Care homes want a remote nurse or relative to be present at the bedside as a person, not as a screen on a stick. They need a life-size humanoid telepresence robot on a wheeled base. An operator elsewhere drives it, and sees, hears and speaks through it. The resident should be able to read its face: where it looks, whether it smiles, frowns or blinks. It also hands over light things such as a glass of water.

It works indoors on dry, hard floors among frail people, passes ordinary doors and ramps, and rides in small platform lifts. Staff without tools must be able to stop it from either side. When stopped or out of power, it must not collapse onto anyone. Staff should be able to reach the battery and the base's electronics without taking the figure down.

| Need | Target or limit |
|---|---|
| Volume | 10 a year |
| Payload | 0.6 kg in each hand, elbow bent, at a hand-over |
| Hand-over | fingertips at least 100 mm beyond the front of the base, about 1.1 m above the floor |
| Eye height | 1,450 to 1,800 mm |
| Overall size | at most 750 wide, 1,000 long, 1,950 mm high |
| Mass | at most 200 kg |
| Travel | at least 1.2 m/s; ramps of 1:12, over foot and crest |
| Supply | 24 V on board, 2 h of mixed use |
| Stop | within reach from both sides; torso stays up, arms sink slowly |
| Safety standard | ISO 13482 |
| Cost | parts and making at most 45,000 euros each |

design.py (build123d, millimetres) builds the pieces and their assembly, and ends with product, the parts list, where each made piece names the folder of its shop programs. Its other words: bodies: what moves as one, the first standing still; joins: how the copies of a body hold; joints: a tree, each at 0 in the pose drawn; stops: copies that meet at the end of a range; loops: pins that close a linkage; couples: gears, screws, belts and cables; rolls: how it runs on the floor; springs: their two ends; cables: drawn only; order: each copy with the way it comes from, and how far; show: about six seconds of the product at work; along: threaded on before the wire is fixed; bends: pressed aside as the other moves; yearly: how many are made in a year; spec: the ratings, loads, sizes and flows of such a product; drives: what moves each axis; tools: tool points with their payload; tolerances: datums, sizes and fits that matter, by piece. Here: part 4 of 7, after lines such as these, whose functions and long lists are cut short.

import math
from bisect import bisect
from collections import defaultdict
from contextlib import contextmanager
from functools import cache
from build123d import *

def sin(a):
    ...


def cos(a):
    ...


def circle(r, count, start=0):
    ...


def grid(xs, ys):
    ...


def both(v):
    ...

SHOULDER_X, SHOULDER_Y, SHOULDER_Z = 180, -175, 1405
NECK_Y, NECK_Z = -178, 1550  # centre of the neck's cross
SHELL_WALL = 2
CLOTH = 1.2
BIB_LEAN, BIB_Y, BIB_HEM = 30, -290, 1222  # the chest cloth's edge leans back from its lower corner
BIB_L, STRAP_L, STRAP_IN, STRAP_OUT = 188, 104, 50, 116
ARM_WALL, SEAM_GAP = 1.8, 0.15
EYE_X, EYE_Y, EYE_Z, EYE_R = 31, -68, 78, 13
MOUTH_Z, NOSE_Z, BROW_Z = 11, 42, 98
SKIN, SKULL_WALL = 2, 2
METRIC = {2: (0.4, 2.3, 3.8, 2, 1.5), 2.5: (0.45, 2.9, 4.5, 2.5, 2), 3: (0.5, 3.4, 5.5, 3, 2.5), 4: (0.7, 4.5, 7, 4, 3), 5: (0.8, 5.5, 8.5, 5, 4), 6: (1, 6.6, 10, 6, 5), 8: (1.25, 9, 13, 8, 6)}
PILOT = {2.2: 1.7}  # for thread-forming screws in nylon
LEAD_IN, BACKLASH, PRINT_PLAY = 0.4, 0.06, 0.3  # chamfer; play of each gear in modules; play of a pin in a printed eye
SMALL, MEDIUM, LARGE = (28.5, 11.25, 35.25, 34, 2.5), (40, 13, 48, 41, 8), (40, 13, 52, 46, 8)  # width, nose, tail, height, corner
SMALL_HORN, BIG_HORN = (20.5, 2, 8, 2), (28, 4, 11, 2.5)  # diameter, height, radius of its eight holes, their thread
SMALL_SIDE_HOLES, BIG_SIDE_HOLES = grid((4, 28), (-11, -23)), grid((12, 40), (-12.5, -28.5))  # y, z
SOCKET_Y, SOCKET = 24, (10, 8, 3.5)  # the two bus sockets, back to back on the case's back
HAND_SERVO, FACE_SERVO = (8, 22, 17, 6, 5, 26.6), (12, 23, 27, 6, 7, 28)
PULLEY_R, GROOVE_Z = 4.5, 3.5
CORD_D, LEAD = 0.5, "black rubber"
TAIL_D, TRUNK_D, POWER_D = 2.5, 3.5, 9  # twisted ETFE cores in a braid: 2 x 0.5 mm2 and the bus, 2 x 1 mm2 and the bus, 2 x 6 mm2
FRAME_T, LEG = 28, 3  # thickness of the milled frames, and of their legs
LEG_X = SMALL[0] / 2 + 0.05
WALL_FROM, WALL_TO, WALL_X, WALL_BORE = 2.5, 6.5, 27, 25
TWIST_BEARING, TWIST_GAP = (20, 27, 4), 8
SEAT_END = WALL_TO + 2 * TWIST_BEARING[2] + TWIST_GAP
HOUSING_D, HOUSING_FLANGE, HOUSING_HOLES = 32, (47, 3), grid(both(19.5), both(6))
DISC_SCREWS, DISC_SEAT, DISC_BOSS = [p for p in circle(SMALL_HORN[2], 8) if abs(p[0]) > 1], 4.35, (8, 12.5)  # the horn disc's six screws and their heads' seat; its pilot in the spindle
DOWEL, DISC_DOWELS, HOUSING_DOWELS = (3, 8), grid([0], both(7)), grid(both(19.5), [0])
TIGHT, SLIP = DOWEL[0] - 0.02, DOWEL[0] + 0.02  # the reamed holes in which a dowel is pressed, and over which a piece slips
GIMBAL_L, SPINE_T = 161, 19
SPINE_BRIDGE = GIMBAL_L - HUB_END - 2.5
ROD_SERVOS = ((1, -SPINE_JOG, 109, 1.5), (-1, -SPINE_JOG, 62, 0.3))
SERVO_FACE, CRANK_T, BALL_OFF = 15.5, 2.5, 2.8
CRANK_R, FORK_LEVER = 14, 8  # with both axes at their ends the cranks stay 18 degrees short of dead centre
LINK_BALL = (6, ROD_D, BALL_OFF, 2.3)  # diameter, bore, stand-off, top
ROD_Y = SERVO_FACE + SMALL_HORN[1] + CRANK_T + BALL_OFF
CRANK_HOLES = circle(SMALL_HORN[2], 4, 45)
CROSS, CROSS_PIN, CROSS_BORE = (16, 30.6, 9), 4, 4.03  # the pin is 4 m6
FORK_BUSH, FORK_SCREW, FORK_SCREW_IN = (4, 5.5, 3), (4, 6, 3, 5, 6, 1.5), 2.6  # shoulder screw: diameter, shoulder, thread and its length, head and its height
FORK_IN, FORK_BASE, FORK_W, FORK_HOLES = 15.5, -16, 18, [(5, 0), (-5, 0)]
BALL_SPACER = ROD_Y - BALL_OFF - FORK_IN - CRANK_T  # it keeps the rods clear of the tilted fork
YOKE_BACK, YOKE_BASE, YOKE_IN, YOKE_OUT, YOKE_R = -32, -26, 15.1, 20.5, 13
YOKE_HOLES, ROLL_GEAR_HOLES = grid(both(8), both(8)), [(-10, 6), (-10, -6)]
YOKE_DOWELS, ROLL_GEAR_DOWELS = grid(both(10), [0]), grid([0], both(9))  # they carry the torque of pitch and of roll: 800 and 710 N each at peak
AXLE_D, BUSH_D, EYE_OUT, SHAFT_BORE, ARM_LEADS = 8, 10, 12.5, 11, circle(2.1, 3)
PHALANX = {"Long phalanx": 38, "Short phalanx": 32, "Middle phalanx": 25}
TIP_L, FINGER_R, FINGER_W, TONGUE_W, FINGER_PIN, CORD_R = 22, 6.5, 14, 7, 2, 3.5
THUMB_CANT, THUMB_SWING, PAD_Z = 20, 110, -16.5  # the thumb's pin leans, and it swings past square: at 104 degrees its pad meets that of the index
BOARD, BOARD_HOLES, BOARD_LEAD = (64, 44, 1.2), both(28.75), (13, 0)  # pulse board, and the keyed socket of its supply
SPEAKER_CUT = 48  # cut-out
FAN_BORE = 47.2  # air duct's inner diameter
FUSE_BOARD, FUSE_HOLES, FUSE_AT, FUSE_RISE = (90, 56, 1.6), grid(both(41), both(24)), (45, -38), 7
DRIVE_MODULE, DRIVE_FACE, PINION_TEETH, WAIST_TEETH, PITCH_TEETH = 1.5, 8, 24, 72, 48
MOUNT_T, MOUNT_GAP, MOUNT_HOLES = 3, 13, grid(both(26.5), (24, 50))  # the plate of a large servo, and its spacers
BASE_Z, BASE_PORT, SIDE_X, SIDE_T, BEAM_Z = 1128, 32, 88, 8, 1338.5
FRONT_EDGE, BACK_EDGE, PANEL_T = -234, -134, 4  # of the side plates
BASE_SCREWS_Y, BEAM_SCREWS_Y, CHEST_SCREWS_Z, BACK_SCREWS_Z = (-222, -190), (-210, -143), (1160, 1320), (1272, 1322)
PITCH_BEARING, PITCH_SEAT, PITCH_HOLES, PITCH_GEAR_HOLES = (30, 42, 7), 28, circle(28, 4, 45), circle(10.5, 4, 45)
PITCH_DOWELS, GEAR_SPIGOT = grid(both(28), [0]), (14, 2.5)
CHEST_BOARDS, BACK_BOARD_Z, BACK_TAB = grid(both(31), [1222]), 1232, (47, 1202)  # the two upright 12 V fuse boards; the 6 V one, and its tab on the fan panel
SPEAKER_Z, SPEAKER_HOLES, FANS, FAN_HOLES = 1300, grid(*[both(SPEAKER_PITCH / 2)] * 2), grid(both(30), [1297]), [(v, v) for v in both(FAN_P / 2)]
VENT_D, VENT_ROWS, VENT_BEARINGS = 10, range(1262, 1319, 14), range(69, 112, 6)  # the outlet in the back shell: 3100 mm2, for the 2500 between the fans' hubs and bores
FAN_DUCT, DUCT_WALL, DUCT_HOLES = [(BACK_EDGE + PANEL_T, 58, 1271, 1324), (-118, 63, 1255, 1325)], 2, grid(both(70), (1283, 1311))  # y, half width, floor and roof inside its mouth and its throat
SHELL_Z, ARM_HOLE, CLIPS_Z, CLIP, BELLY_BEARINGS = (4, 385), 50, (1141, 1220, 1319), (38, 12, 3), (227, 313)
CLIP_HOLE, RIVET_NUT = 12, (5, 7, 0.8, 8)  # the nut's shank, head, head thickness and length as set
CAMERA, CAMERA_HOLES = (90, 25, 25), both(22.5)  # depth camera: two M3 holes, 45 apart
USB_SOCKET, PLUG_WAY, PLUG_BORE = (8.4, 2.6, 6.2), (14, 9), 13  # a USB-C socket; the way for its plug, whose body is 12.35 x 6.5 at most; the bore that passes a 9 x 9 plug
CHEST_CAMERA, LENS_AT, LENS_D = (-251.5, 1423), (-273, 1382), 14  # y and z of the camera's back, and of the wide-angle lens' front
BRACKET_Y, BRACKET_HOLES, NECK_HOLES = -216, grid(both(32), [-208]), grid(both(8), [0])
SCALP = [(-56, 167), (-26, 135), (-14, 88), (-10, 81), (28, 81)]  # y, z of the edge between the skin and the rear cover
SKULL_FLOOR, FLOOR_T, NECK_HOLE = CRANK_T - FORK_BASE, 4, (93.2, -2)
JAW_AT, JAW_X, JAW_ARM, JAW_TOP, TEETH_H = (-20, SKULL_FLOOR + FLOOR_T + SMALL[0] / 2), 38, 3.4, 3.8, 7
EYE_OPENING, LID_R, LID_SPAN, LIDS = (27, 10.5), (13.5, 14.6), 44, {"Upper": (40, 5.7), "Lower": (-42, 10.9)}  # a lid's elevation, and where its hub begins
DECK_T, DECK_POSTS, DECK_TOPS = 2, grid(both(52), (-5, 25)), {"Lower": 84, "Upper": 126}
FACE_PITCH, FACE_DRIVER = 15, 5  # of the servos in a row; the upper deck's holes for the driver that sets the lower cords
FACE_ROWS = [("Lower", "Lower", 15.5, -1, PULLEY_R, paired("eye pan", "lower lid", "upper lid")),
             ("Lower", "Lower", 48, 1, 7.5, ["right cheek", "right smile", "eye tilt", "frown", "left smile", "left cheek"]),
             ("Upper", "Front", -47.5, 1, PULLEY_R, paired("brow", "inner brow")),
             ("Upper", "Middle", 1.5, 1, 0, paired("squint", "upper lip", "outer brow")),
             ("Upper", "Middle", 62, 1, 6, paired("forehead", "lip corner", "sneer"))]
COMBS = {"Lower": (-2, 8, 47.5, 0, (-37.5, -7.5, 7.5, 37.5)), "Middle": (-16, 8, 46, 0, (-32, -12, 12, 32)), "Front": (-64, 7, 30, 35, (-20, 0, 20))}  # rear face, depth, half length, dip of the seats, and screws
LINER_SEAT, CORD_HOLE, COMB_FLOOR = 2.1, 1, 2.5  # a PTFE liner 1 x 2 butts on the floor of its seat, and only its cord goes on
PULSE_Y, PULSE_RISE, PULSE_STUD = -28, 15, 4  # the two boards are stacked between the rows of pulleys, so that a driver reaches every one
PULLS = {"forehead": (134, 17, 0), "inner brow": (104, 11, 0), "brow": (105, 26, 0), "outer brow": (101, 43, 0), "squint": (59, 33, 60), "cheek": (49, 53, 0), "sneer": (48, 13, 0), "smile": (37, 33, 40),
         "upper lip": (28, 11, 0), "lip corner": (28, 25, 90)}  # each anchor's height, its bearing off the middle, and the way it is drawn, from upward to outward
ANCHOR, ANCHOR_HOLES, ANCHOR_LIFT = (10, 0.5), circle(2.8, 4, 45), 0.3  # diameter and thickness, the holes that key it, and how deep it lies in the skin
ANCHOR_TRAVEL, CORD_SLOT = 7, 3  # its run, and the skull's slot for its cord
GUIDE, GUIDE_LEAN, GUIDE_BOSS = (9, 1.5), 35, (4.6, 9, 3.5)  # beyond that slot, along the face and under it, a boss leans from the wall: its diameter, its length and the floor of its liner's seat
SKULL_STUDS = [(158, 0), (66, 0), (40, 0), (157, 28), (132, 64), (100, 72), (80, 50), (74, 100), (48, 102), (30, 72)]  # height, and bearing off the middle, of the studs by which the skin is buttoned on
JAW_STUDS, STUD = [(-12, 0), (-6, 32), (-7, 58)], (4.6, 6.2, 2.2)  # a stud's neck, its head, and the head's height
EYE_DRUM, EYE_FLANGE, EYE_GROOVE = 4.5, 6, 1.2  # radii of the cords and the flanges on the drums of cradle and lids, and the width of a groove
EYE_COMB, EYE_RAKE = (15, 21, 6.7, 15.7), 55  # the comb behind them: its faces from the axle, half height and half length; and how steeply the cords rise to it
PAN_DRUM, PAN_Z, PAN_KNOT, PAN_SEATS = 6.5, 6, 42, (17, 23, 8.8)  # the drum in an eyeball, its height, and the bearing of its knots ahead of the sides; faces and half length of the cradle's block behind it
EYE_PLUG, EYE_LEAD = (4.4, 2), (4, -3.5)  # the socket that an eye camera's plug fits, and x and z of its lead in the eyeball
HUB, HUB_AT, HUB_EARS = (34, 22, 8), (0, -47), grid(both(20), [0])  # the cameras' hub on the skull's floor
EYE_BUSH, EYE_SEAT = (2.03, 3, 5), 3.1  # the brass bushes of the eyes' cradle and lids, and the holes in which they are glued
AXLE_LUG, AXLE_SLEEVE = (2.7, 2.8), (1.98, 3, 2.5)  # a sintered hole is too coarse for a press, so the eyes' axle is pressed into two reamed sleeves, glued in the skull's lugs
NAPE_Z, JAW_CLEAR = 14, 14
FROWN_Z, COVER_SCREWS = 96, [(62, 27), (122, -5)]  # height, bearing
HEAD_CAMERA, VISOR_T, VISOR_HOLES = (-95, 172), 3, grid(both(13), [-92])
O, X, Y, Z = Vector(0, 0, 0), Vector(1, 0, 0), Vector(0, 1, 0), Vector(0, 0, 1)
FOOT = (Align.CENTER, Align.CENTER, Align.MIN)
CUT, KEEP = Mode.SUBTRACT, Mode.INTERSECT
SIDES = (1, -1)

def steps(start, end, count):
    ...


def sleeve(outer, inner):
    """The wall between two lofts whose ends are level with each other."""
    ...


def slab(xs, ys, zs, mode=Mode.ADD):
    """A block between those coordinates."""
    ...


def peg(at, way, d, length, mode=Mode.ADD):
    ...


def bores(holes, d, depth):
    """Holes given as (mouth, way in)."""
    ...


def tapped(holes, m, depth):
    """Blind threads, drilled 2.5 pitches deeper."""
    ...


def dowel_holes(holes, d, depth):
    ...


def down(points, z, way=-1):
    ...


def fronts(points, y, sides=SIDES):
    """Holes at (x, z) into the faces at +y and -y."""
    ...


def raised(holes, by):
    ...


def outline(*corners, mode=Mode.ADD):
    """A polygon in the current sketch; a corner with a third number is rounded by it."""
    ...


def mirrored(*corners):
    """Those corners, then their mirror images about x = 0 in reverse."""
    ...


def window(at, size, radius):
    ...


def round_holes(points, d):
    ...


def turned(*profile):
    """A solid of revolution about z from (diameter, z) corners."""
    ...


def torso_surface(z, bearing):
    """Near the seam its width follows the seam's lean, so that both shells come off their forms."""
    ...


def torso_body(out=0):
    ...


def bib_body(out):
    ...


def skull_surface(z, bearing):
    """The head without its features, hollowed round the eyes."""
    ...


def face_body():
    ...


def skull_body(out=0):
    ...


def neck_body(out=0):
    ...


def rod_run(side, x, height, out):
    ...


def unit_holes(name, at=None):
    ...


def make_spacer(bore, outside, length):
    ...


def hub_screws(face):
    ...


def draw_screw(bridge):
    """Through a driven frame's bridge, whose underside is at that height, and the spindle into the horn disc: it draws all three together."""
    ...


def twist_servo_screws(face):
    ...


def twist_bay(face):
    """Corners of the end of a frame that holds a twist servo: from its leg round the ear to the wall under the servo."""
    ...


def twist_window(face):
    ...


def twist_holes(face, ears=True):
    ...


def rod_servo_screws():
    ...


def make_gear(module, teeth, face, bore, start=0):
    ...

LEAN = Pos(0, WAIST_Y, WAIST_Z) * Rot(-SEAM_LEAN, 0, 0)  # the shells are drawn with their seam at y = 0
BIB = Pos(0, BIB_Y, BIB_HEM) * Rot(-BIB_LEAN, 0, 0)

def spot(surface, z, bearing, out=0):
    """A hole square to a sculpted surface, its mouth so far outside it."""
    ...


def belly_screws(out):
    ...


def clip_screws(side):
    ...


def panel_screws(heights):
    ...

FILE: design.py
def make_chest_panel():
    """Drawn in the robot's x and z."""
    with BuildPart() as panel:
        with BuildSketch():
            outline(*mirrored((SIDE_X + SIDE_T + 1, BASE_Z + 18, 4), (SIDE_X + SIDE_T + 1, BEAM_Z - 4, 4)))
            round_holes([(0, SPEAKER_Z)], SPEAKER_CUT)
            round_holes(panel_screws(CHEST_SCREWS_Z), METRIC[4][1])
            for x in both(56):
                window((x, SPEAKER_Z - 8), (40, 40), 8)
        extrude(amount=PANEL_T)
        bores(down(unit_holes("Computer"), PANEL_T), 4, PANEL_T)
        bores(down([(x + v, z + u) for x, z in CHEST_BOARDS for u, v in FUSE_HOLES] + [(x, SPEAKER_Z + z) for x, z in SPEAKER_HOLES], PANEL_T), 3, PANEL_T)
    return panel.part


def make_fan_panel():
    with BuildPart() as panel:
        with BuildSketch():
            outline(*mirrored((*BACK_TAB, 4), (BACK_TAB[0], BACK_SCREWS_Z[0] - 7, 4), (SIDE_X + SIDE_T + 1, BACK_SCREWS_Z[0] - 7, 4), (SIDE_X + SIDE_T + 1, BACK_SCREWS_Z[1] + 7, 4)))
            round_holes(FANS, FAN_BORE)
            round_holes(panel_screws(BACK_SCREWS_Z), METRIC[4][1])
        extrude(amount=PANEL_T)
        bores(down([(x + u, z + v) for x, z in FANS for u, v in FAN_HOLES], PANEL_T), 4, PANEL_T)
        bores(down([(x, BACK_BOARD_Z + z) for x, z in FUSE_HOLES] + DUCT_HOLES, PANEL_T), 3, PANEL_T)
    return panel.part


def duct_screws():
    return fronts(DUCT_HOLES, FAN_DUCT[0][0] + PANEL_T, [1])


def make_fan_duct():
    """Leads both fans to the back shell's outlet, so that all their air comes in at the waist, rises past the computer and leaves the torso."""
    mouth, sections = FAN_DUCT[0][0], [*FAN_DUCT, (-80, *FAN_DUCT[-1][1:])]
    with BuildPart() as duct:
        for x, z in DUCT_HOLES:
            slab((math.copysign(FAN_DUCT[0][1], x), x + math.copysign(5, x)), (mouth, mouth + PANEL_T), (z - 6, z + 6))
        for wall, mode in ((DUCT_WALL, Mode.ADD), (0, CUT)):
            for y, half, low, high in sections:
                with BuildSketch(Plane.XZ.offset(-y)):
                    with Locations((0, (low + high) / 2)):
                        RectangleRounded(2 * (half + wall), high - low + 2 * wall, 4 + wall)
            loft(ruled=True, mode=mode)
        add(torso_body(-SHELL_WALL - 0.5), mode=KEEP)
        bores(duct_screws(), METRIC[3][1], PANEL_T)
    return duct.part


def make_pitch_housing():
    """Origin on the side plate's outer face."""
    bore = PITCH_BEARING[1]
    with BuildPart() as housing:
        turned((bore + 2 * LEAD_IN, 0), (64, 0), (64, 4), (48, 4), (48, PITCH_SEAT + 2.5), (47, PITCH_SEAT + 3), (bore - 3, PITCH_SEAT + 3), (bore - 3, PITCH_SEAT), (bore, PITCH_SEAT), (bore, LEAD_IN))
        bores(down(PITCH_HOLES, 4), METRIC[4][1], 4)
        bores(down(PITCH_DOWELS, 4), SLIP, 4)
    return housing.part


PITCH_GAP, PITCH_SHOULDER, PITCH_END = PITCH_SEAT - 2 * PITCH_BEARING[2], 33.5, SHOULDER_X + YOKE_BACK - SIDE_X - SIDE_T


def make_pitch_spacer():
    return make_spacer(PITCH_BEARING[1] - 3, PITCH_BEARING[1] - 0.1, PITCH_GAP)


def make_pitch_sleeve():
    return make_spacer(PITCH_BEARING[0] + 0.1, PITCH_SHOULDER, PITCH_GAP)

def make_pitch_shaft():
    d = PITCH_BEARING[0]
    with BuildPart() as shaft:
        turned((SHAFT_BORE, GEAR_SPIGOT[1] + 0.5), (GEAR_SPIGOT[0], GEAR_SPIGOT[1] + 0.5), (GEAR_SPIGOT[0], 0), (d - 2 * LEAD_IN, 0), (d, LEAD_IN), (d, PITCH_SEAT), (PITCH_SHOULDER, PITCH_SEAT), (PITCH_SHOULDER, PITCH_END), (SHAFT_BORE, PITCH_END))
        tapped(down(YOKE_HOLES, PITCH_END), 3, 8)
        dowel_holes(down(YOKE_DOWELS, PITCH_END), TIGHT, 6)
        tapped(down(PITCH_GEAR_HOLES, 0, 1), 4, 12)
    return shaft.part


PITCH_GEAR_L = SIDE_T + MOUNT_GAP + MOUNT_T - BIG_HORN[1]


def pitch_hub():
    d, top = GEAR_SPIGOT[0] - 0.02, PITCH_GEAR_L + GEAR_SPIGOT[1]
    return [(PITCH_SHOULDER, DRIVE_FACE), (PITCH_SHOULDER, PITCH_GEAR_L), (d, PITCH_GEAR_L), (d, top - LEAD_IN), (d - 2 * LEAD_IN, top), (SHAFT_BORE, top)]


def make_pitch_gear():
    """Its hub passes through the side plate, clamps the inner rings, and is centred in the shaft by a spigot."""
    with BuildPart() as gear:
        add(make_gear(DRIVE_MODULE, PITCH_TEETH, DRIVE_FACE, SHAFT_BORE))
        turned((SHAFT_BORE, DRIVE_FACE), *pitch_hub())
        bores(down(PITCH_GEAR_HOLES, PITCH_GEAR_L), METRIC[4][1], PITCH_GEAR_L)
    return gear.part


NECK_FOOT = NECK_Z - BEAM_Z - SIDE_T


def make_neck_frame():
    """Drawn as a twist servo's bay, about the neck's cross with z downward."""
    with BuildPart() as frame:
        with BuildSketch(Plane.XZ):
            outline(*mirrored((LEG_X + LEG, NECK_FOOT), *twist_bay(GIMBAL_L)))
            outline(*twist_window(GIMBAL_L), mode=CUT)
        extrude(amount=FRAME_T / 2, both=True)
        bores(down(NECK_HOLES, NECK_FOOT), 4, NECK_FOOT - GIMBAL_L - SMALL[3])
        twist_holes(GIMBAL_L, ears=False)
    return frame.part


def chest_screws(y):
    return [(Vector(x, y, CHEST_CAMERA[1]), -Y) for x in CAMERA_HOLES]


def make_chest_bracket():
    """Stands on the beam; its three tubes reach to the cameras, two of them through the shell."""
    foot = BEAM_Z + SIDE_T
    with BuildPart() as bracket:
        with BuildSketch(Plane.XZ.offset(-BRACKET_Y)):
            outline(*mirrored((38, foot), (38, foot + 12, 5), (29, foot + 40, 10), (29, CHEST_CAMERA[1] + 6, 5)))
        extrude(amount=5)
        for s in SIDES:
            slab((s * 26, s * 38), (BRACKET_Y, BRACKET_Y + 14), (foot, foot + 4))
        for at, way in chest_screws(BRACKET_Y):
            peg(at, way, 10, BRACKET_Y - CHEST_CAMERA[0])
        bores(chest_screws(BRACKET_Y), METRIC[3][1], 40)
        bores(chest_screws(BRACKET_Y), 6.2, BRACKET_Y - CHEST_CAMERA[0] - 4.5)
        peg((0, BRACKET_Y, LENS_AT[1]), -Y, LENS_D + 4, BRACKET_Y - LENS_AT[0] - 14)
        peg((0, LENS_AT[0], LENS_AT[1]), Y, LENS_D + 0.1, 24, CUT)
        peg((0, LENS_AT[0], LENS_AT[1]), Y, PLUG_BORE, 70, CUT)
        bores(down(BRACKET_HOLES, foot + 4), METRIC[4][1], 4)
    return bracket.part


def shell_holes(side):
    """(diameter, holes) in a torso shell, in the robot's frame: arms, clips, and cameras and sound in front, air behind."""
    arms = [(Vector(s * 135, SHOULDER_Y, SHOULDER_Z), X * -s) for s in SIDES]
    holes = [(ARM_HOLE, arms), (RIVET_NUT[0], raised(clip_screws(side), 1))]
    if side < 0:
        return holes + [(METRIC[3][1], belly_screws(3)), (PLUG_WAY[0], [(Vector(x, -256, CHEST_CAMERA[1]), Y) for x in (0, *CAMERA_HOLES)]), (LENS_D + 2, [(Vector(0, LENS_AT[0] - 12, LENS_AT[1]), Y)]),
                        (5, [spot(torso_surface, z, b, 3) for z in (SPEAKER_Z - 20, SPEAKER_Z - 8, SPEAKER_Z + 4) for b in (264, 270, 276)])]
    return holes + [(VENT_D, [spot(torso_surface, z, b, 3) for z in VENT_ROWS for b in VENT_BEARINGS])]


def make_torso_shell(side):
    with BuildPart() as shell:
        add(sleeve(torso_body(0), torso_body(-SHELL_WALL)).moved(LEAN.inverse()))
        slab(both(200), (side * SEAM_GAP, side * 200), SHELL_Z, KEEP)
        plane = Plane(LEAN)
        for d, holes in shell_holes(side):
            bores([(plane.to_local_coords(at), plane.to_local_coords(at + way) - plane.to_local_coords(at)) for at, way in holes], d, 30 if d > 10 else 8)
    return shell.part


def make_front_shell():
    return make_torso_shell(-1)


def make_back_shell():
    return make_torso_shell(1)


def make_shell_clip():
    with BuildPart() as clip:
        with BuildSketch():
            RectangleRounded(*CLIP[:2], 3)
            round_holes(grid(both(CLIP_HOLE), [0]), METRIC[3][1] + 0.4)
        extrude(amount=CLIP[2])
    return clip.part


def make_belly_pad():
    with BuildPart() as pad:
        with BuildSketch():
            with Locations((0, -3)):
                RectangleRounded(16, 16, 2)
            round_holes([(0, 0)], METRIC[3][1])
        extrude(amount=CLIP[2])
    return pad.part


def cloth_panel(xs, zs):
    with BuildPart() as panel:
        add(sleeve(bib_body(CLOTH + 0.05), bib_body(0.05)).moved(BIB.inverse()))
        slab(xs, (-200, 0), zs, KEEP)
    return panel.part


def lens_hole():
    plane = Plane(BIB)
    at = plane.to_local_coords(Vector(0, LENS_AT[0] - 12, LENS_AT[1]))
    return at, Vector(0, cos(BIB_LEAN), sin(BIB_LEAN))


def make_bib():
    with BuildPart() as bib:
        add(cloth_panel(both(200), (0, BIB_L)))
        bores([lens_hole()], LENS_D + 2, 30)
    return bib.part


def make_left_strap():
    return cloth_panel((STRAP_IN, STRAP_OUT), (BIB_L, BIB_L + STRAP_L))


def make_right_strap():
    return cloth_panel((-STRAP_IN, -STRAP_OUT), (BIB_L, BIB_L + STRAP_L))


def make_neck_skin():
    with BuildPart() as skin:
        add(sleeve(neck_body(0), neck_body(-SKIN)))
        add(torso_body(0), mode=CUT)
    return skin.part


# ---------------------------------------------------------------- Head
EYES = [Vector(x, EYE_Y, EYE_Z) for x in both(EYE_X)]


def through_x(corners, mode):
    """A prism along x, from (y, z) corners."""
    add(Solid.extrude(Face(Wire.make_polygon([(-100, y, z) for y, z in corners])), X * 200), mode=mode)


def face_side(gap=0):
    return [(-130, SCALP[0][1] + gap), *((y + gap, z + gap) for y, z in SCALP), (SCALP[-1][0] + gap, -40), (-130, -40)]


def neck_room():
    peg((0, NECK_HOLE[1], SKULL_FLOOR), -Z, NECK_HOLE[0], 60, CUT)


def make_ear(side):
    """Stands out from the side of the head toward the back."""
    plane = Plane(origin=(side * 66.2, 2, 52), x_dir=Vector(side * sin(26), cos(26), 0), z_dir=Vector(side * cos(26), -sin(26), -0.17))
    with BuildPart() as ear:
        with BuildSketch(plane):
            with Locations((10, 0)):
                Ellipse(13.5, 25)
        extrude(amount=4.5)
        fillet(ear.faces().sort_by(Axis(O, plane.z_dir))[-1].edges(), 1.8)
        with BuildSketch(plane.offset(4.5)):
            with Locations((10, side * 2)):
                Ellipse(8, 16)
        extrude(amount=-1.5, mode=CUT)
    return ear.part


def eye_opening(centre):
    w, h = EYE_OPENING[0] / 2, EYE_OPENING[1] / 2
    lids = [Edge.make_three_point_arc(centre - X * w, centre + Z * v, centre + X * w) for v in both(h)]
    return Solid.extrude(Face(Wire(lids)), Y * -30)


def mouth_slit():
    lips = [Edge.make_three_point_arc(Vector(-21, -70, MOUTH_Z + 1.1), Vector(0, -70, MOUTH_Z + v), Vector(21, -70, MOUTH_Z + 1.1)) for v in both(0.8)]
    return Solid.extrude(Face(Wire(lips)), Y * -40)


def stud_holes(places):
    return [spot(skull_surface, z, 270 + s * off, -SKIN) for z, off in places for s in SIDES[:2 if off else 1]]


def skin_studs():
    """Mushrooms on the skin's inside, which are pulled through holes in the skull and the jaw."""
    (neck, head, height), under = STUD, SKULL_WALL + 0.3
    with BuildPart() as stud:
        turned((0, -0.6), (neck, -0.6), (neck, under), (head, under), (head, under + 0.8), (neck - 1, under + height), (0, under + height))
    return [Plane(at, z_dir=way).location * stud.part for at, way in stud_holes(SKULL_STUDS + JAW_STUDS)]


def make_face_skin():
    with BuildPart() as skin:
        add(face_body())
        through_x(face_side(), KEEP)
        add([make_ear(s) for s in SIDES])
        add(skull_body(-SKIN), mode=CUT)
        neck_room()
        add([*(eye_opening(centre) for centre in EYES), mouth_slit()], mode=CUT)
        with Locations(EYES):
            Sphere(LID_R[1] + 0.4, rotation=(90, 0, 0), mode=CUT)
        with BuildSketch(*(seat.offset(ANCHOR[1]) for seat in anchor_seats())):  # the anchors, and the mould's pads on which they lie
            anchor_outline()
        extrude(amount=-SKIN, mode=CUT)
        add(skin_studs())
    return skin.part


def pulls():
    """For each of the skin's anchors: its place on the skull, the way in, and the way along the face in which its cord draws it."""
    places = {"frown": (FROWN_Z, 270, 180), **{f"{side} {name}": (z, 270 + s * off, s * lean) for name, (z, off, lean) in PULLS.items() for side, s in (("left", 1), ("right", -1))}}
    anchors = {}
    for name, (z, bearing, lean) in places.items():
        at, way = spot(skull_surface, z, bearing, -SKIN)
        across = way.cross(Z).normalized()
        anchors[name] = at, way, across.cross(way) * cos(lean) + across * sin(lean)
    return anchors


def cord_guide(at, way, along):
    """The end of an anchor's slot, and the way from there into the head along which its cord leaves."""
    return at + along * GUIDE[0] + way * GUIDE[1], along * cos(GUIDE_LEAN) + way * sin(GUIDE_LEAN)


def liner_seats(seats, depth):
    """Seats given as (floor, way out), each with the hole for its cord."""
    bores(seats, LINER_SEAT, depth)
    bores([(at, -way) for at, way in seats], CORD_HOLE, GUIDE_BOSS[2] + 1)


def anchor_seats():
    return [Plane(at - way * ANCHOR_LIFT, along, -way) for at, way, along in pulls().values()]


def anchor_outline():
    Circle(ANCHOR[0] / 2)
    round_holes(ANCHOR_HOLES, 1.6)


def make_skin_anchor():
    """A patch of mesh that is cast into the skin, and spreads the pull of the cord that is sewn to its middle."""
    with BuildPart() as anchor:
        with BuildSketch():
            anchor_outline()
        extrude(amount=ANCHOR[1])
    return anchor.part


def hub_socket(k):
    return Vector(HUB_AT[0] + 8 * k - 12, HUB_AT[1], SKULL_FLOOR + FLOOR_T + HUB[2] - 2)


def hub_ears(z):
    return down([(HUB_AT[0] + x, HUB_AT[1] + y) for x, y in HUB_EARS], SKULL_FLOOR + FLOOR_T + z)


def make_camera_hub():
    with BuildPart() as hub:
        Box(*HUB, align=FOOT)
        Box(HUB[0] + 12, 8, 2.5, align=FOOT)
        bores(down(HUB_EARS, 2.5), 2.5, 2.5)
        for k in range(4):
            width, length = (4.4, 9) if k < 2 else EYE_PLUG[::-1]
            slab([hub_socket(k).X - HUB_AT[0] + v for v in both(width / 2)], both(length / 2), (HUB[2] - 4, HUB[2]), CUT)
    return hub.part


def cover_fixings(out=0):
    return [spot(skull_surface, z, 90 + s * (90 - bearing), out) for z, bearing in COVER_SCREWS for s in SIDES]


def plug_notch():
    """Open downward, so that the head camera's lead is laid in with its plugs on."""
    slab(both(PLUG_WAY[0] / 2), (HEAD_CAMERA[0], -50), (SCALP[0][1] - 1, HEAD_CAMERA[1] + PLUG_WAY[1] / 2), CUT)


def jaw_servo_screws():
    return down([(JAW_X - SMALL_HORN[1] + z, JAW_AT[0] + y) for y, z in SMALL_SIDE_HOLES], SKULL_FLOOR, 1)


def raked(out, across, x=0):
    """A point about the eyes' axle: so far along the cords that leave its drums, and so far across them."""
    return Vector(x, out * cos(EYE_RAKE) - across * sin(EYE_RAKE), out * sin(EYE_RAKE) + across * cos(EYE_RAKE))


def eye_grooves():
    return [0, *(s * (hub + EYE_BUSH[2] / 2) for _, hub in LIDS.values() for s in SIDES)]


def make_skull():
    top, axle, (near, far, high, long) = SKULL_FLOOR + FLOOR_T, Vector(0, EYE_Y, EYE_Z), EYE_COMB
    guides = [cord_guide(*anchor) for anchor in pulls().values()]
    with BuildPart() as room:
        add(skull_body(-SKIN - SKULL_WALL))
        slab(both(80), both(100), (top, -40), CUT)
        bores(down(DECK_POSTS, DECK_TOPS["Lower"] - DECK_T), 9, 70)
        for s in SIDES:  # lugs for the eyes' axle
            slab((s * AXLE_LUG[0], s * sum(AXLE_LUG)), (-95, EYE_Y + 3.5), (EYE_Z - 3.5, EYE_Z + 3.5), CUT)
        slab((0.2 - JAW_X, 7 - JAW_X), [JAW_AT[0] + v for v in both(6)], (top, JAW_AT[1] + 6), CUT)
        bores(cover_fixings(), 8, 10)
        bores(guides, *GUIDE_BOSS[:2])
    with BuildPart() as skull:
        add(skull_body(-SKIN))
        add(room.part, mode=CUT)
        through_x([*face_side()[:3], (-20, 130), (4, 130), (4, 114), (-14, 110), (-10, 84), (42, 84), (42, SKULL_FLOOR), (-130, SKULL_FLOOR)], KEEP)
        with Locations(EYES):
            Sphere(LID_R[1] + 0.7, rotation=(90, 0, 0), mode=CUT)
        comb = [(near, high), (far, high), (far, -high), (near, -high)]  # it holds the liners of the lids and the tilt, on two webs from the axle's lugs
        for x, width, corners in ((-long, 2 * long, comb), *((x, AXLE_LUG[1], [(0, 3), *comb, (0, -3)]) for x in (AXLE_LUG[0], -sum(AXLE_LUG)))):
            add(Solid.extrude(Face(Wire.make_polygon([axle + raked(*corner, x) for corner in corners])), X * width))
        liner_seats([(axle + raked(near + 2, v, x), raked(1, 0)) for x, v in grid(eye_grooves(), both(EYE_DRUM))], far - near)
        peg((-6, EYE_Y, EYE_Z), X, EYE_SEAT, 12, CUT)
        peg((EYE_X, EYE_Y, EYE_Z), X, 3, 30, CUT)
        for s in SIDES:  # slots for the jaw's arms, and ways in to its pivots
            slab((s * (JAW_X - 0.2), s * (JAW_X + 4)), (-52, -6), (SKULL_FLOOR, top), CUT)
            peg((s * (JAW_X + 4), *JAW_AT), X * s, 21 if s > 0 else 7, 30, CUT)
        peg((-JAW_X, *JAW_AT), X, CROSS_PIN + PRINT_PLAY, 8, CUT)
        bores(down(FORK_HOLES, top) + down(DECK_POSTS, DECK_TOPS["Lower"] - DECK_T), 4, FLOOR_T + 1)
        bores(jaw_servo_screws(), METRIC[2.5][1], FLOOR_T)
        bores(down([(-22, 0)], top), 16, FLOOR_T)
        run = GUIDE[0] + 0.6 - CORD_SLOT / 2
        with BuildSketch(*(Plane(at - way + along * run / 2, along, way) for at, way, along in pulls().values())):  # each cord lies in a slot, and draws its anchor along the face
            SlotCenterToCenter(run, CORD_SLOT)
        extrude(amount=SKULL_WALL + 3.5, mode=CUT)
        liner_seats(raised(guides, -GUIDE_BOSS[2]), GUIDE_BOSS[1] - GUIDE_BOSS[2])
        bores(raised(stud_holes(SKULL_STUDS), 1), STUD[0], SKULL_WALL + 2)
        bores(hub_ears(0), PILOT[2.2], FLOOR_T)
        bores(cover_fixings(), PILOT[2.2], 11)
    return skull.part


def make_skull_cover():
    with BuildPart() as cover:
        add(skull_body(0))
        add(skull_body(0.45 - SKIN), mode=CUT)
        through_x(face_side(0.3), CUT)
        slab(both(80), both(100), (NAPE_Z, -40), CUT)
        peg((0, NECK_HOLE[1], NAPE_Z), Z, NECK_HOLE[0], SKULL_FLOOR - NAPE_Z, CUT)
        bores(cover_fixings(1), 2.5, 5)
        plug_notch()
    return cover.part


def jaw_horn_screws():
    return [(Vector(JAW_X + JAW_ARM, JAW_AT[0] + y, JAW_AT[1] + z), -X) for y, z in circle(SMALL_HORN[2], 4, 45)]


def make_jaw():
    with BuildPart() as room:
        add(skull_body(-SKIN - SKULL_WALL))
        slab(both(80), both(100), (JAW_TOP - SKULL_WALL, 200), CUT)
    with BuildPart() as jaw:
        slab(both(60), (-100, -36), (-40, JAW_TOP))
        for x in (JAW_X, -JAW_X - JAW_ARM):
            with BuildSketch(Plane.YZ.offset(x)):
                with Locations(JAW_AT):
                    Circle(11.5)
                outline((JAW_AT[0] - 9, JAW_AT[1] + 4), (-52, JAW_TOP - 1), (-38, JAW_TOP - 1), (JAW_AT[0] + 3, JAW_AT[1] - 8))
            extrude(amount=JAW_ARM)
        add(skull_body(-SKIN - 0.3), mode=KEEP)
        add(room.part, mode=CUT)
        with Locations(Pos(0, *JAW_AT) * Rot(-JAW_CLEAR, 0, 0)):  # room for the neck when the mouth is open
            with Locations((0, NECK_HOLE[1] - JAW_AT[0], SKULL_FLOOR - JAW_AT[1] - 50)):
                Cylinder(NECK_HOLE[0] / 2, 70, mode=CUT)
        neck_room()
        bores(jaw_horn_screws(), METRIC[2][1], JAW_ARM)
        bores(raised(stud_holes(JAW_STUDS), 1), STUD[0], SKULL_WALL + 2)
        peg((-JAW_X, *JAW_AT), -X, CROSS_PIN - 0.05, JAW_ARM, CUT)
    return jaw.part


def make_teeth():
    """An arch of ten, from the gum at z = 0."""
    with BuildPart() as teeth:
        with BuildSketch():
            SlotArc(CenterArc((0, -58), 21, 195, 150), 3)
            with Locations([(21 * cos(b), 21 * sin(b) - 58) for b in steps(195, 345, 9)]):
                Circle(2.9)
        extrude(amount=TEETH_H)
    return teeth.part


def cord_drum(x):
    """A hub on the eyes' axle, with the seat of its bush. Its two cords are tied round the bridge that a cross hole leaves in the front of its groove."""
    peg((x - EYE_BUSH[2] / 2, 0, 0), X, 2 * EYE_FLANGE, EYE_BUSH[2])
    peg((x - EYE_GROOVE / 2, 0, 0), X, 2 * EYE_FLANGE + 0.2, EYE_GROOVE, CUT)
    peg((x - EYE_GROOVE / 2, 0, 0), X, 2 * EYE_DRUM - CORD_D, EYE_GROOVE)
    peg((x, -2.9, -EYE_FLANGE), Z, CORD_HOLE, 2 * EYE_FLANGE, CUT)
    peg((x - EYE_BUSH[2] / 2, 0, 0), X, EYE_SEAT, EYE_BUSH[2], CUT)


def make_eye_cradle():
    """Origin midway between the eyes' centres."""
    near, far, long = PAN_SEATS
    with BuildPart() as cradle:
        with BuildSketch():
            outline(*mirrored((2.5, 0), (2.5, near, 2), (EYE_X - 3, near, 2), (EYE_X - 3, -3, 2.9), (EYE_X + 3, -3, 2.9), (EYE_X + 3, near + 4)))
        extrude(amount=2, both=True)
        slab(both(EYE_GROOVE / 2), (0, 12), both(2), CUT)  # the lower tilt cord rises through here
        cord_drum(0)
        for x in both(EYE_X):  # the liners of the pan cords end on the cradle, so that tilting doesn't draw those cords
            slab((x - long, x + long), (near, far), (-2, PAN_Z + 2.3))
            liner_seats([(Vector(x + v, near + 2, PAN_Z), Y) for v in both(PAN_DRUM)], far - near)
        peg((EYE_X - 4, 0, 0), X, FINGER_PIN + PRINT_PLAY, 8, CUT)  # the axle goes in through here
        bores(down(grid(both(EYE_X), [0]), 2), FINGER_PIN + PRINT_PLAY, 4)
    return cradle.part


def make_eyeball():
    with BuildPart() as ball:
        Sphere(EYE_R)
        slab(both(20), (7, 20), both(20), CUT)
        slab(both(20), (-1.2, 20), both(2.15), CUT)
        peg((0, 0, -2.15), Z, 7, 4.3, CUT)
        peg((0, 0, -20), Z, FINGER_PIN - 0.05, 40, CUT)
        peg((0, -6, 0), -Y, 11.1, 10, CUT)
        slab([EYE_LEAD[0] + v for v in both(EYE_PLUG[0] / 2 + 0.3)], (-8, 7), (EYE_LEAD[1] - EYE_PLUG[1] / 2 - 0.3, -2.15), CUT)  # the camera's lead goes through with its plug on
        knots = [(s * PAN_DRUM * cos(PAN_KNOT), -PAN_DRUM * sin(PAN_KNOT)) for s in SIDES]
        with BuildSketch(Plane.XY.offset(PAN_Z)):  # the groove of a drum about the pin, on which one cord winds what the other pays out
            outline(*mirrored((knots[0][0] + 0.8, knots[0][1]), (8, -1.5), (13, 7.5)))
            Circle(PAN_DRUM - CORD_D / 2, mode=CUT)
        extrude(amount=EYE_GROOVE / 2, both=True, mode=CUT)
        bores(down(knots, PAN_Z - EYE_GROOVE / 2, 1), CORD_HOLE, EYE_R)  # each cord goes up through a hole, and its knot lies in a pocket on top
        bores(down(knots, PAN_Z + 2.5, 1), 2.4, EYE_R)
    return ball.part


def make_lid(which):
    """A left lid, facing -y, about the middle between the eyes."""
    hub, (inner, outer) = LIDS[which][1], LID_R
    on = lambda r, s, off: Vector(EYE_X + s * math.sqrt(r * r - off * off), -off)
    low, high = EYE_FLANGE + 0.3, EYE_FLANGE + 1.8  # its arm passes over the other lid's drum
    line = [on(inner, -1, low), Vector(hub, -low), Vector(hub, -high), on(outer, -1, high)]
    edges = [*(Edge.make_line(a, b) for a, b in zip(line, line[1:])), Edge.make_three_point_arc(line[-1], Vector(EYE_X, -outer), on(outer, 1, 5)),
             Edge.make_line(on(outer, 1, 5), on(inner, 1, 5)), Edge.make_three_point_arc(on(inner, 1, 5), Vector(EYE_X, -inner), line[0])]
    with BuildPart() as lid:
        add(Solid.revolve(Face(Wire(edges)).rotate(Axis.X, -LID_SPAN / 2), LID_SPAN, Axis.X))
        slab((hub, hub + EYE_BUSH[2]), (1 - EYE_FLANGE, -EYE_FLANGE - 1), both(2))
        cord_drum(hub + EYE_BUSH[2] / 2)
    return lid.part


def make_upper_lid():
    return make_lid("Upper")


def make_lower_lid():
    return make_lid("Lower")


def face_servos(of):
    """For each servo of that deck or comb: what it moves, its comb, its middle, its axis, and its cords as (side of the pulley, x in the comb)."""
    for deck, comb, y, tail, lane, names in FACE_ROWS:
        for k, name in enumerate(names * (of in (deck, comb))):
            x = FACE_PITCH * (k - (len(names) - 1) / 2)
            side = math.copysign(1, x)
            if comb == "Middle" and (abs(x) < 2 * FACE_PITCH) == bool(lane):  # these keep clear of the boards' standoffs
                side = -side
            yield name, comb, (x, y), (x, y - tail * (FACE_SERVO[1] / 2 - FACE_SERVO[3])), [(s, x + s * lane) for s in (SIDES if "eye" in name or "lid" in name else [side])]


def comb_screws(which):
    back, depth, _, _, screws = COMBS[which]
    return grid(screws, [back - depth / 2])


def comb_seat(which, x):
    """Its floor, above the deck, and the way out of it."""
    back, _, _, dip, _ = COMBS[which]
    return Vector(x, back - COMB_FLOOR, FACE_SERVO[4] + GROOVE_Z), -Y * cos(dip) - Z * sin(dip)


def make_comb(which):
    """Stands on a deck before the pulleys, and takes the thrust of their liners."""
    back, depth, long, _, _ = COMBS[which]
    seats = [comb_seat(which, x) for *_, cords in face_servos(which) for _, x in cords]
    with BuildPart() as comb:
        slab(both(long), (back, back - depth), (0, seats[0][0].Z + 2.5))
        fillet(comb.edges().filter_by(Axis.Z), 1)
        bores(seats, LINER_SEAT, depth)
        bores([(at - Y * 0.5, Y) for at, _ in seats], CORD_HOLE, depth)
        bores(down(comb_screws(which), 0, 1), PILOT[2.2], 8)
    return comb.part


def make_lower_comb():
    return make_comb("Lower")


def make_middle_comb():
    return make_comb("Middle")


def make_front_comb():
    return make_comb("Front")


def make_servo_deck(which):
    corners = {"Lower": [(57, -11, 4), (57, 30, 4), (47, 38, 4), (47, 66, 8)], "Upper": [(31, -72, 3), (34, -25, 3), (57, -25, 8), (57, 30, 4), (46.5, 38, 4), (46.5, 74.5, 3), (40.5, 80, 3)]}[which]
    servos = list(face_servos(which))
    with BuildPart() as deck:
        with BuildSketch():
            outline(*mirrored(*corners))
            for _, _, at, _, _ in servos:
                window(at, (FACE_SERVO[0] + 0.5, FACE_SERVO[1] + 0.5), 1)
            round_holes(DECK_POSTS, METRIC[3][1])
            round_holes([at for comb in COMBS if comb in [servo[1] for servo in servos] for at in comb_screws(comb)], 2.5)
            if which == "Upper":
                round_holes([axis for _, _, _, axis, _ in face_servos("Lower")], FACE_DRIVER)
        extrude(amount=DECK_T)
        ears = [(x, y + v) for _, _, (x, y), _, _ in servos for v in both(FACE_SERVO[5] / 2)]
        bores(down(ears + grid(BOARD_HOLES, [PULSE_Y]) * (which == "Upper"), DECK_T), 2, DECK_T)
    return deck.part


def make_lower_deck():
    return make_servo_deck("Lower")


def make_upper_deck():
    return make_servo_deck("Upper")


VISOR_Z = HEAD_CAMERA[1] + CAMERA[1] / 2 + 0.5


def head_camera_screws():
    return [(Vector(x, HEAD_CAMERA[0] + 6, HEAD_CAMERA[1]), -Y) for x in CAMERA_HOLES]


def make_camera_mount():
    """A saddle on the crown, with a wall for the camera and the visor."""
    y, low = HEAD_CAMERA[0], SCALP[0][1] + 1
    with BuildPart() as mount:
        with BuildSketch(Plane.YZ):
            outline((y + 3, low), (-20, low), (-20, 212, 10), (-72, 218, 12), (-84, VISOR_Z), (y + 3, VISOR_Z))
        extrude(amount=17, both=True)
        with BuildSketch(Plane.YZ):
            outline((-78, low), (-24, low), (-24, 208, 7), (-69, 214, 9), (-78, VISOR_Z))
        extrude(amount=14, both=True, mode=CUT)
        slab(both(29), (y, y + 6), (low, VISOR_Z))
        add(skull_body(0.03), mode=CUT)
        bores(head_camera_screws(), METRIC[3][1], 6)
        bores(down(VISOR_HOLES, VISOR_Z), PILOT[2.2], 8)
        plug_notch()
    return mount.part


def make_visor():
    with BuildPart() as visor:
        with BuildSketch():
            outline(*mirrored((53, -124, 5), (53, -12, 2), (46, -12, 2), (44, -30, 20), (32, -48, 10), (18, -56, 4), (18, -86, 2)))
            round_holes(VISOR_HOLES, 2.5)
        extrude(amount=VISOR_T)
    return visor.part


# ---------------------------------------------------------------- Putting together
PLACES, BODIES = defaultdict(list), defaultdict(list, carrier=[])
JOINS, JOINTS, LOOPS, COUPLES, DRIVES, CABLES, TOOLS, SPRINGS, STOPS, BENDS = ([] for _ in range(10))
ORDER = [[]]


def listed(v):
    return [round(c, 4) for c in v]


def step(copies, way, travel=None):
    """They come from that way; without a travel, way lists the moves from their place outward."""
    ORDER[-1].append({"put": list(copies), **({"from": listed(way), "travel": travel} if travel else {"path": [listed(move) for move in way]})})


@contextmanager
def group(name, way, travel=None):
    """What is put together inside is built aside, and then fitted as one."""
    ORDER.append([])
    yield
    steps_aside = ORDER.pop()
    ORDER[-1].append({"group": name, "steps": steps_aside})
    step(["@" + name], way, travel)


def join(how, copy, *others):
    JOINS.extend([copy, other, how] for other in others)


class Link:
    """A frame on one of the robot's bodies. With side = -1 all that is given in it is mirrored in x."""

    def __init__(self, body, at=Location(), side=1):
        self.body, self.at, self.side, self.plane = body, at, side, Plane(at)

    def way(self, v):
        v = Vector(v)
        return self.plane.x_dir * v.X * self.side + self.plane.y_dir * v.Y + self.plane.z_dir * v.Z

    def point(self, p):
        return self.plane.origin + self.way(p)

    def frame(self, at=O, z=Z, x=None, turn=0, body=None):
        x = x or (X if abs(Vector(z).X) < 0.9 else Y)
        return Link(body or self.body, Plane(self.point(at), self.way(x), self.way(z)).location * Rot(0, 0, turn))

    def moved(self, by=Location(), body=None):
        return Link(body or self.body, self.at * by)

    def put(self, piece, at=O, z=Z, x=None, turn=0, way=None, travel=60):
        """Adds a copy, and the step that brings it from that way."""
        PLACES[piece].append(self.frame(at, z, x, turn).at if self.side > 0 or (at, z) != (O, Z) else self.at)
        copy = f"{piece}-{len(PLACES[piece])}"
        BODIES[self.body].append(copy)
        if way:
            step([copy], self.way(way), travel)
        return copy

    def screws(self, piece, holes, over=0):
        """Screws into holes given as (mouth, way in), their heads so far over the mouths. Machine screws get thread locker, which has no join of its own"""
        ways = defaultdict(list)
        for at, way in raised(holes, over):
            ways[tuple(listed(self.way(-way)))].append(self.put(piece, at, -way))
        for way, copies in ways.items():
            step(copies, way, float(piece.rpartition("x")[2]) + 12)
        return sum(ways.values(), [])

    def inserts(self, holes, into):
        """They are melted into the print with a hot tip"""
        for at, way in holes:
            join("press", self.put("Insert M3", at, -way, way=-way, travel=10), into)

    def dowels(self, holes, into, proud=DOWEL[1] / 2):
        """Pressed into holes given as (mouth, way in), until they stand so far proud."""
        for at, way in holes:
            join("press", self.put("Pin 3x8", at - way * proud, way, way=-way, travel=12), into)

    def hinge(self, name, parent, at, axis, limits=None, **more):
        JOINTS.append({"name": name, "type": "hinge", "on": parent.body, "moves": self.body, "at": listed(self.point(at)), "axis": listed(self.way(axis) * self.side), **({"range": list(limits)} if limits else {}), **more})
        return name

    def slide(self, name, parent, axis, limits, **more):
        self.hinge(name, parent, O, axis, limits, **{"type": "slide", **more})

    def along(self, *points):
        """Points of a cable's way; a pair is a point and the cable's direction there."""
        return [[self.body, listed(self.point(p[0])), listed(self.way(p[1]).normalized())] if len(tuple(p)) == 2 else [self.body, listed(self.point(p))] for p in points]


def cable(d, finish, *runs):
    CABLES.append({"d": d, "finish": finish, "through": sum(runs, [])})


def socket(case, size, side, leaving=False):
    """The end of a bus lead in the socket toward that side of a servo."""
    return case.along(((side * 4, SOCKET_Y, -size[3] - SOCKET[2] / 2), X * side * (1 if leaving else -1)))


def tail(trunk, end):
    """A stretch of a trunk. From its last point a short tail, crimped into it, runs to one servo's plug, so that no socket carries the limb's current."""
    cable(TAIL_D, LEAD, trunk[-1:], end)
    return trunk


def wound(first, second, r, heights, bearings):
    """A slack turn round a twisting joint, from the first body over to the second; both are given at the same frame."""
    count = math.ceil(abs(bearings[1] - bearings[0]) / 50)
    points = [(r * cos(b), r * sin(b), z) for b, z in zip(steps(*bearings, count), steps(*heights, count))]
    return first.along(*points[:count // 2 + 1]) + second.along(*points[count // 2 + 1:])


def coil(x, y, z, r, turns, rise, start=0):
    """The points of a lead's spare length, lying in loose turns."""
    return [(x + r * (1 + 0.13 * sin(0.62 * a)) * cos(start + a), y + r * (1 + 0.13 * cos(0.47 * a)) * sin(start + a), z + rise * a / 360) for a in range(0, round(360 * turns) + 1, 60)]


def drive(joint, motor, stall, speed, limit=None, **more):
    """A servo is rated at half its stall torque, which it bears for minutes but not all day"""
    peak = limit or stall  # limit: the torque at which the servo's current is capped
    DRIVES.append({"joint": joint, "by": list(motor), "rated": round(min(stall / 2, peak), 2), "peak": round(peak, 2), "speed": speed, "brake": False, **more})


def servo(size, case, output, way, travel=60, horn=None):
    """A bus servo: its case at one frame, its output at another."""
    copies = [case.put(f"{size} servo case"), output.put(horn or f"{size} servo horn")]
    step(copies, way, travel)
    return copies


def mesh_turn(teeth, bearing, turn=0):
    """How far a pinion is turned to mesh with a wheel that is turned by turn, where it stands at that bearing from the wheel."""
    return bearing + 180 + 180 / teeth[0] + (bearing - turn) * teeth[1] / teeth[0]


def bearing_rings(size, fixed, turning, z, way, travel=30):
    rings = fixed.put(f"Bearing {size} outer ring", (0, 0, z)), turning.put(f"Bearing {size} inner ring", (0, 0, z))
    step(rings, fixed.way(way), travel)
    return rings

SMALL_STALL, MEDIUM_STALL, LARGE_STALL, HAND_STALL, FACE_STALL = 4.1, 6, 8.4, 0.38, 0.3  # N m at 12 V and 6 V
GIMBAL_LIMIT, JAW_LIMIT = 4.1, 1.5  # N m: wrists and neck give way at 256 N a rod, and the jaw at 25 N between the teeth


def twist_unit(name, link, frame, face, driven, limits, speed):
    """Fits servo, bearings and spindle to a frame that has the servo's face at that height. driven is the same frame on the next body."""
    fixed, turning = (v.moved(Pos(0, 0, face) * Rot(0, 180, 0)) for v in (link, driven))
    fixed.dowels(down(HOUSING_DOWELS, WALL_TO), frame, HOUSING_FLANGE[1])
    motor = servo("Small", fixed, turning, link.way(Y))
    with group(f"{name} disc", turning.way(Z), 20):
        disc = turning.put("Horn disc", way=Z)
        turning.dowels(down(DISC_DOWELS, WALL_TO), disc)
    turning.screws("Screw M2x4", down(DISC_SCREWS, DISC_SEAT))
    with group(f"{name} bearings", fixed.way(Z), 20):
        fixed.put("Twist housing", way=Z)
        bearing_rings(6704, fixed, turning, SEAT_END - TWIST_BEARING[2], -Z)
        fixed.put("Twist spacer", (0, 0, WALL_TO + TWIST_BEARING[2]), way=-Z, travel=30)
        turning.put("Twist sleeve", (0, 0, WALL_TO + TWIST_BEARING[2]), way=-Z, travel=30)
        bearing_rings(6704, fixed, turning, WALL_TO, -Z)
    turning.put("Twist spindle", way=Z, travel=30)
    fixed.screws("Screw M2.5x8", down(HOUSING_HOLES, WALL_TO + HOUSING_FLANGE[1]))
    link.screws("Screw M2.5x8", twist_servo_screws(face))  # last, so that the servo follows the bearings
    drive(driven.hinge(name, link, (0, 0, face), Z, limits), motor, SMALL_STALL, speed)
    return fixed


def ball_ends(first, moves, second, closes, tilt):
    """A rod hangs from the ball at one frame and closes a loop at the other."""
    JOINTS.append({"name": moves, "type": "ball", "on": first.body, "moves": moves, "at": listed(first.point(O)), "axis": listed(first.way(Z)), "range": {"tilt": [-tilt, tilt], "lean": [-tilt, tilt], "turn": [-70, 70]}})
    LOOPS.append({"between": [closes, second.body], "type": "ball", "at": listed(second.point(O)), "axis": listed(second.way(Z))})


def gimbal(name, spine, end, axes, limits, speed):
    """The spine with its two servos, up to the cranks. Gives what fits the cross and the rods once the fork is there."""
    cross = spine.moved(body=f"{name} cross")
    outer = cross.hinge(axes[0], spine, O, X, limits[0])
    inner = end.hinge(axes[1], cross, O, Y, limits[1])
    frame = spine.put("Gimbal spine", way=-Z, travel=30)
    spine.screws("Button screw M4x35", draw_screw(SPINE_BRIDGE))
    spine.screws("Button screw M4x10", hub_screws(GIMBAL_L))
    cases, cranks = [], []
    for (s, x, height, out), joint, other in zip(ROD_SERVOS, (inner, outer), (outer, inner)):
        case = spine.frame((x, s * (SERVO_FACE + out), height), Y * s, X * s)
        crank = case.moved(body=f"{name} crank {len(cases) + 1}")
        motor = servo("Small", case, crank, spine.way(Y * s))
        crank.hinge(crank.body, spine, O, Z * s)
        drive(joint, motor, 2 * SMALL_STALL * (FORK_LEVER if joint == inner else ROD_Y) / CRANK_R, speed, GIMBAL_LIMIT, **{"with": other})
        cases.append(case)
        cranks.append(crank.frame((0, 0, SMALL_HORN[1]), Z, X * s))
    spine.screws("Button screw M2.5x8", rod_servo_screws())
    for crank in cranks:
        crank.put("Gimbal crank", way=Z, travel=10)
        crank.screws("Sunk screw M2x4", down(CRANK_HOLES, CRANK_T))
    cross.put("Gimbal cross", way=-Z, travel=20)
    join("press", spine.put("Pin 4x22", (-11, 0, 0), X, way=-X, travel=30), frame)

    def close():
        cross.screws("Shoulder screw 4x6", fronts([(0, 0)], CROSS[1] / 2), FORK_SCREW[1] - FORK_SCREW_IN)
        for (s, x, height, out), crank, length in zip(ROD_SERVOS, cranks, ("Long", "Short")):
            ball, run, square = (x + CRANK_R, s * (ROD_Y + out), height), -rod_run(s, x, height, out).normalized(), -rod_run(s, x, height, 0).normalized()
            top, low = spine.frame(ball, Y * s, square, body=crank.body), end.frame((FORK_LEVER, s * ROD_Y, 0), Y * s, square)
            rod = spine.frame(ball, run.cross(Y * s).cross(run), run, body=f"{name} {length.lower()} rod")
            low.put("Ball spacer", (0, 0, -BALL_OFF - BALL_SPACER), way=Z, travel=6)
            step([rod.put(f"{length} pushrod"), top.put(f"{length} pushrod ball"), low.put(f"{length} pushrod ball")], top.way(Z), 12)
            for eye, screw in ((top, "Button screw M2.5x8"), (low, "Button screw M2.5x10")):
                eye.screws(screw, down([(0, 0)], LINK_BALL[3]))
            ball_ends(top, rod.body, low, rod.body, 26)
    return cases, close


def gimbal_feed(spine, cases):
    """A gimbal's two servos share a tail, which goes on from the first to the second on the side away from the pushrods."""
    cable(TAIL_D, LEAD, socket(cases[0], SMALL, -1, True), spine.along((-18.5, -19, 84), (-23, -12, 79), (-22.5, 0, 68), (-22.5, 12, 52), (-17, 19.7, 41)), socket(cases[1], SMALL, 1))
    return tail(spine.along((18.5, -17.5, 121.5), (18, -19.5, 98)), socket(cases[0], SMALL, 1))


def fit_fork(link, base):
    link.inserts(down(FORK_HOLES, FORK_BASE - CRANK_T), base)
    with group(f"{link.body} fork", link.way(Z), 30):
        fork = link.put("Gimbal fork", way=Z)
        for s in SIDES:
            join("press", link.put("Bush 4x3", (0, s * FORK_IN, 0), Y * s, way=Y * s, travel=8), fork)
    link.screws("Button screw M3x6", down(FORK_HOLES, FORK_BASE))


def digit(name, parent, parent_copy, at, pieces, curls):
    """Three phalanges, each pinned into the fork of the one before. Gives their frames, joints and pieces, and the frames of those forks."""
    links, joints, forks = [], [], []
    for piece, curl, part in zip(pieces, curls, ("knuckle", "middle joint", "end joint")):
        link = at.moved(Rot(0, curl, 0), f"{name} {part}")
        copy = link.put(piece, way=-Z, travel=16)
        forks.append(at.moved(body=parent.body))
        join("press", forks[-1].put("Knurled pin 2x14", (0, -7, 0), Y, way=-Y, travel=16), parent_copy)
        joints.append(link.hinge(link.body, parent, O, Y, (-curl, 90 - curl)))
        links.append(link)
        parent, parent_copy, at = link, copy, link.moved(Pos(0, 0, -PHALANX.get(piece, 0)))
    join("glue", links[-1].put("Touch pad", (-4.5, 0, PAD_Z), way=-X, travel=8), copy)
    return links, joints, pieces, forks


def corded(joint, leader, ratio):
    """A pair of cords, one pulling each way."""
    COUPLES.append({"follows": joint, "drive": leader, "ratio": round(ratio, 3), "cable": True})
    joints = {j["name"]: j for j in JOINTS}
    joints[joint].setdefault("range", sorted(round(end * ratio, 1) for end in joints[leader]["range"]))  # a servo's pulley turns no further than its cord needs
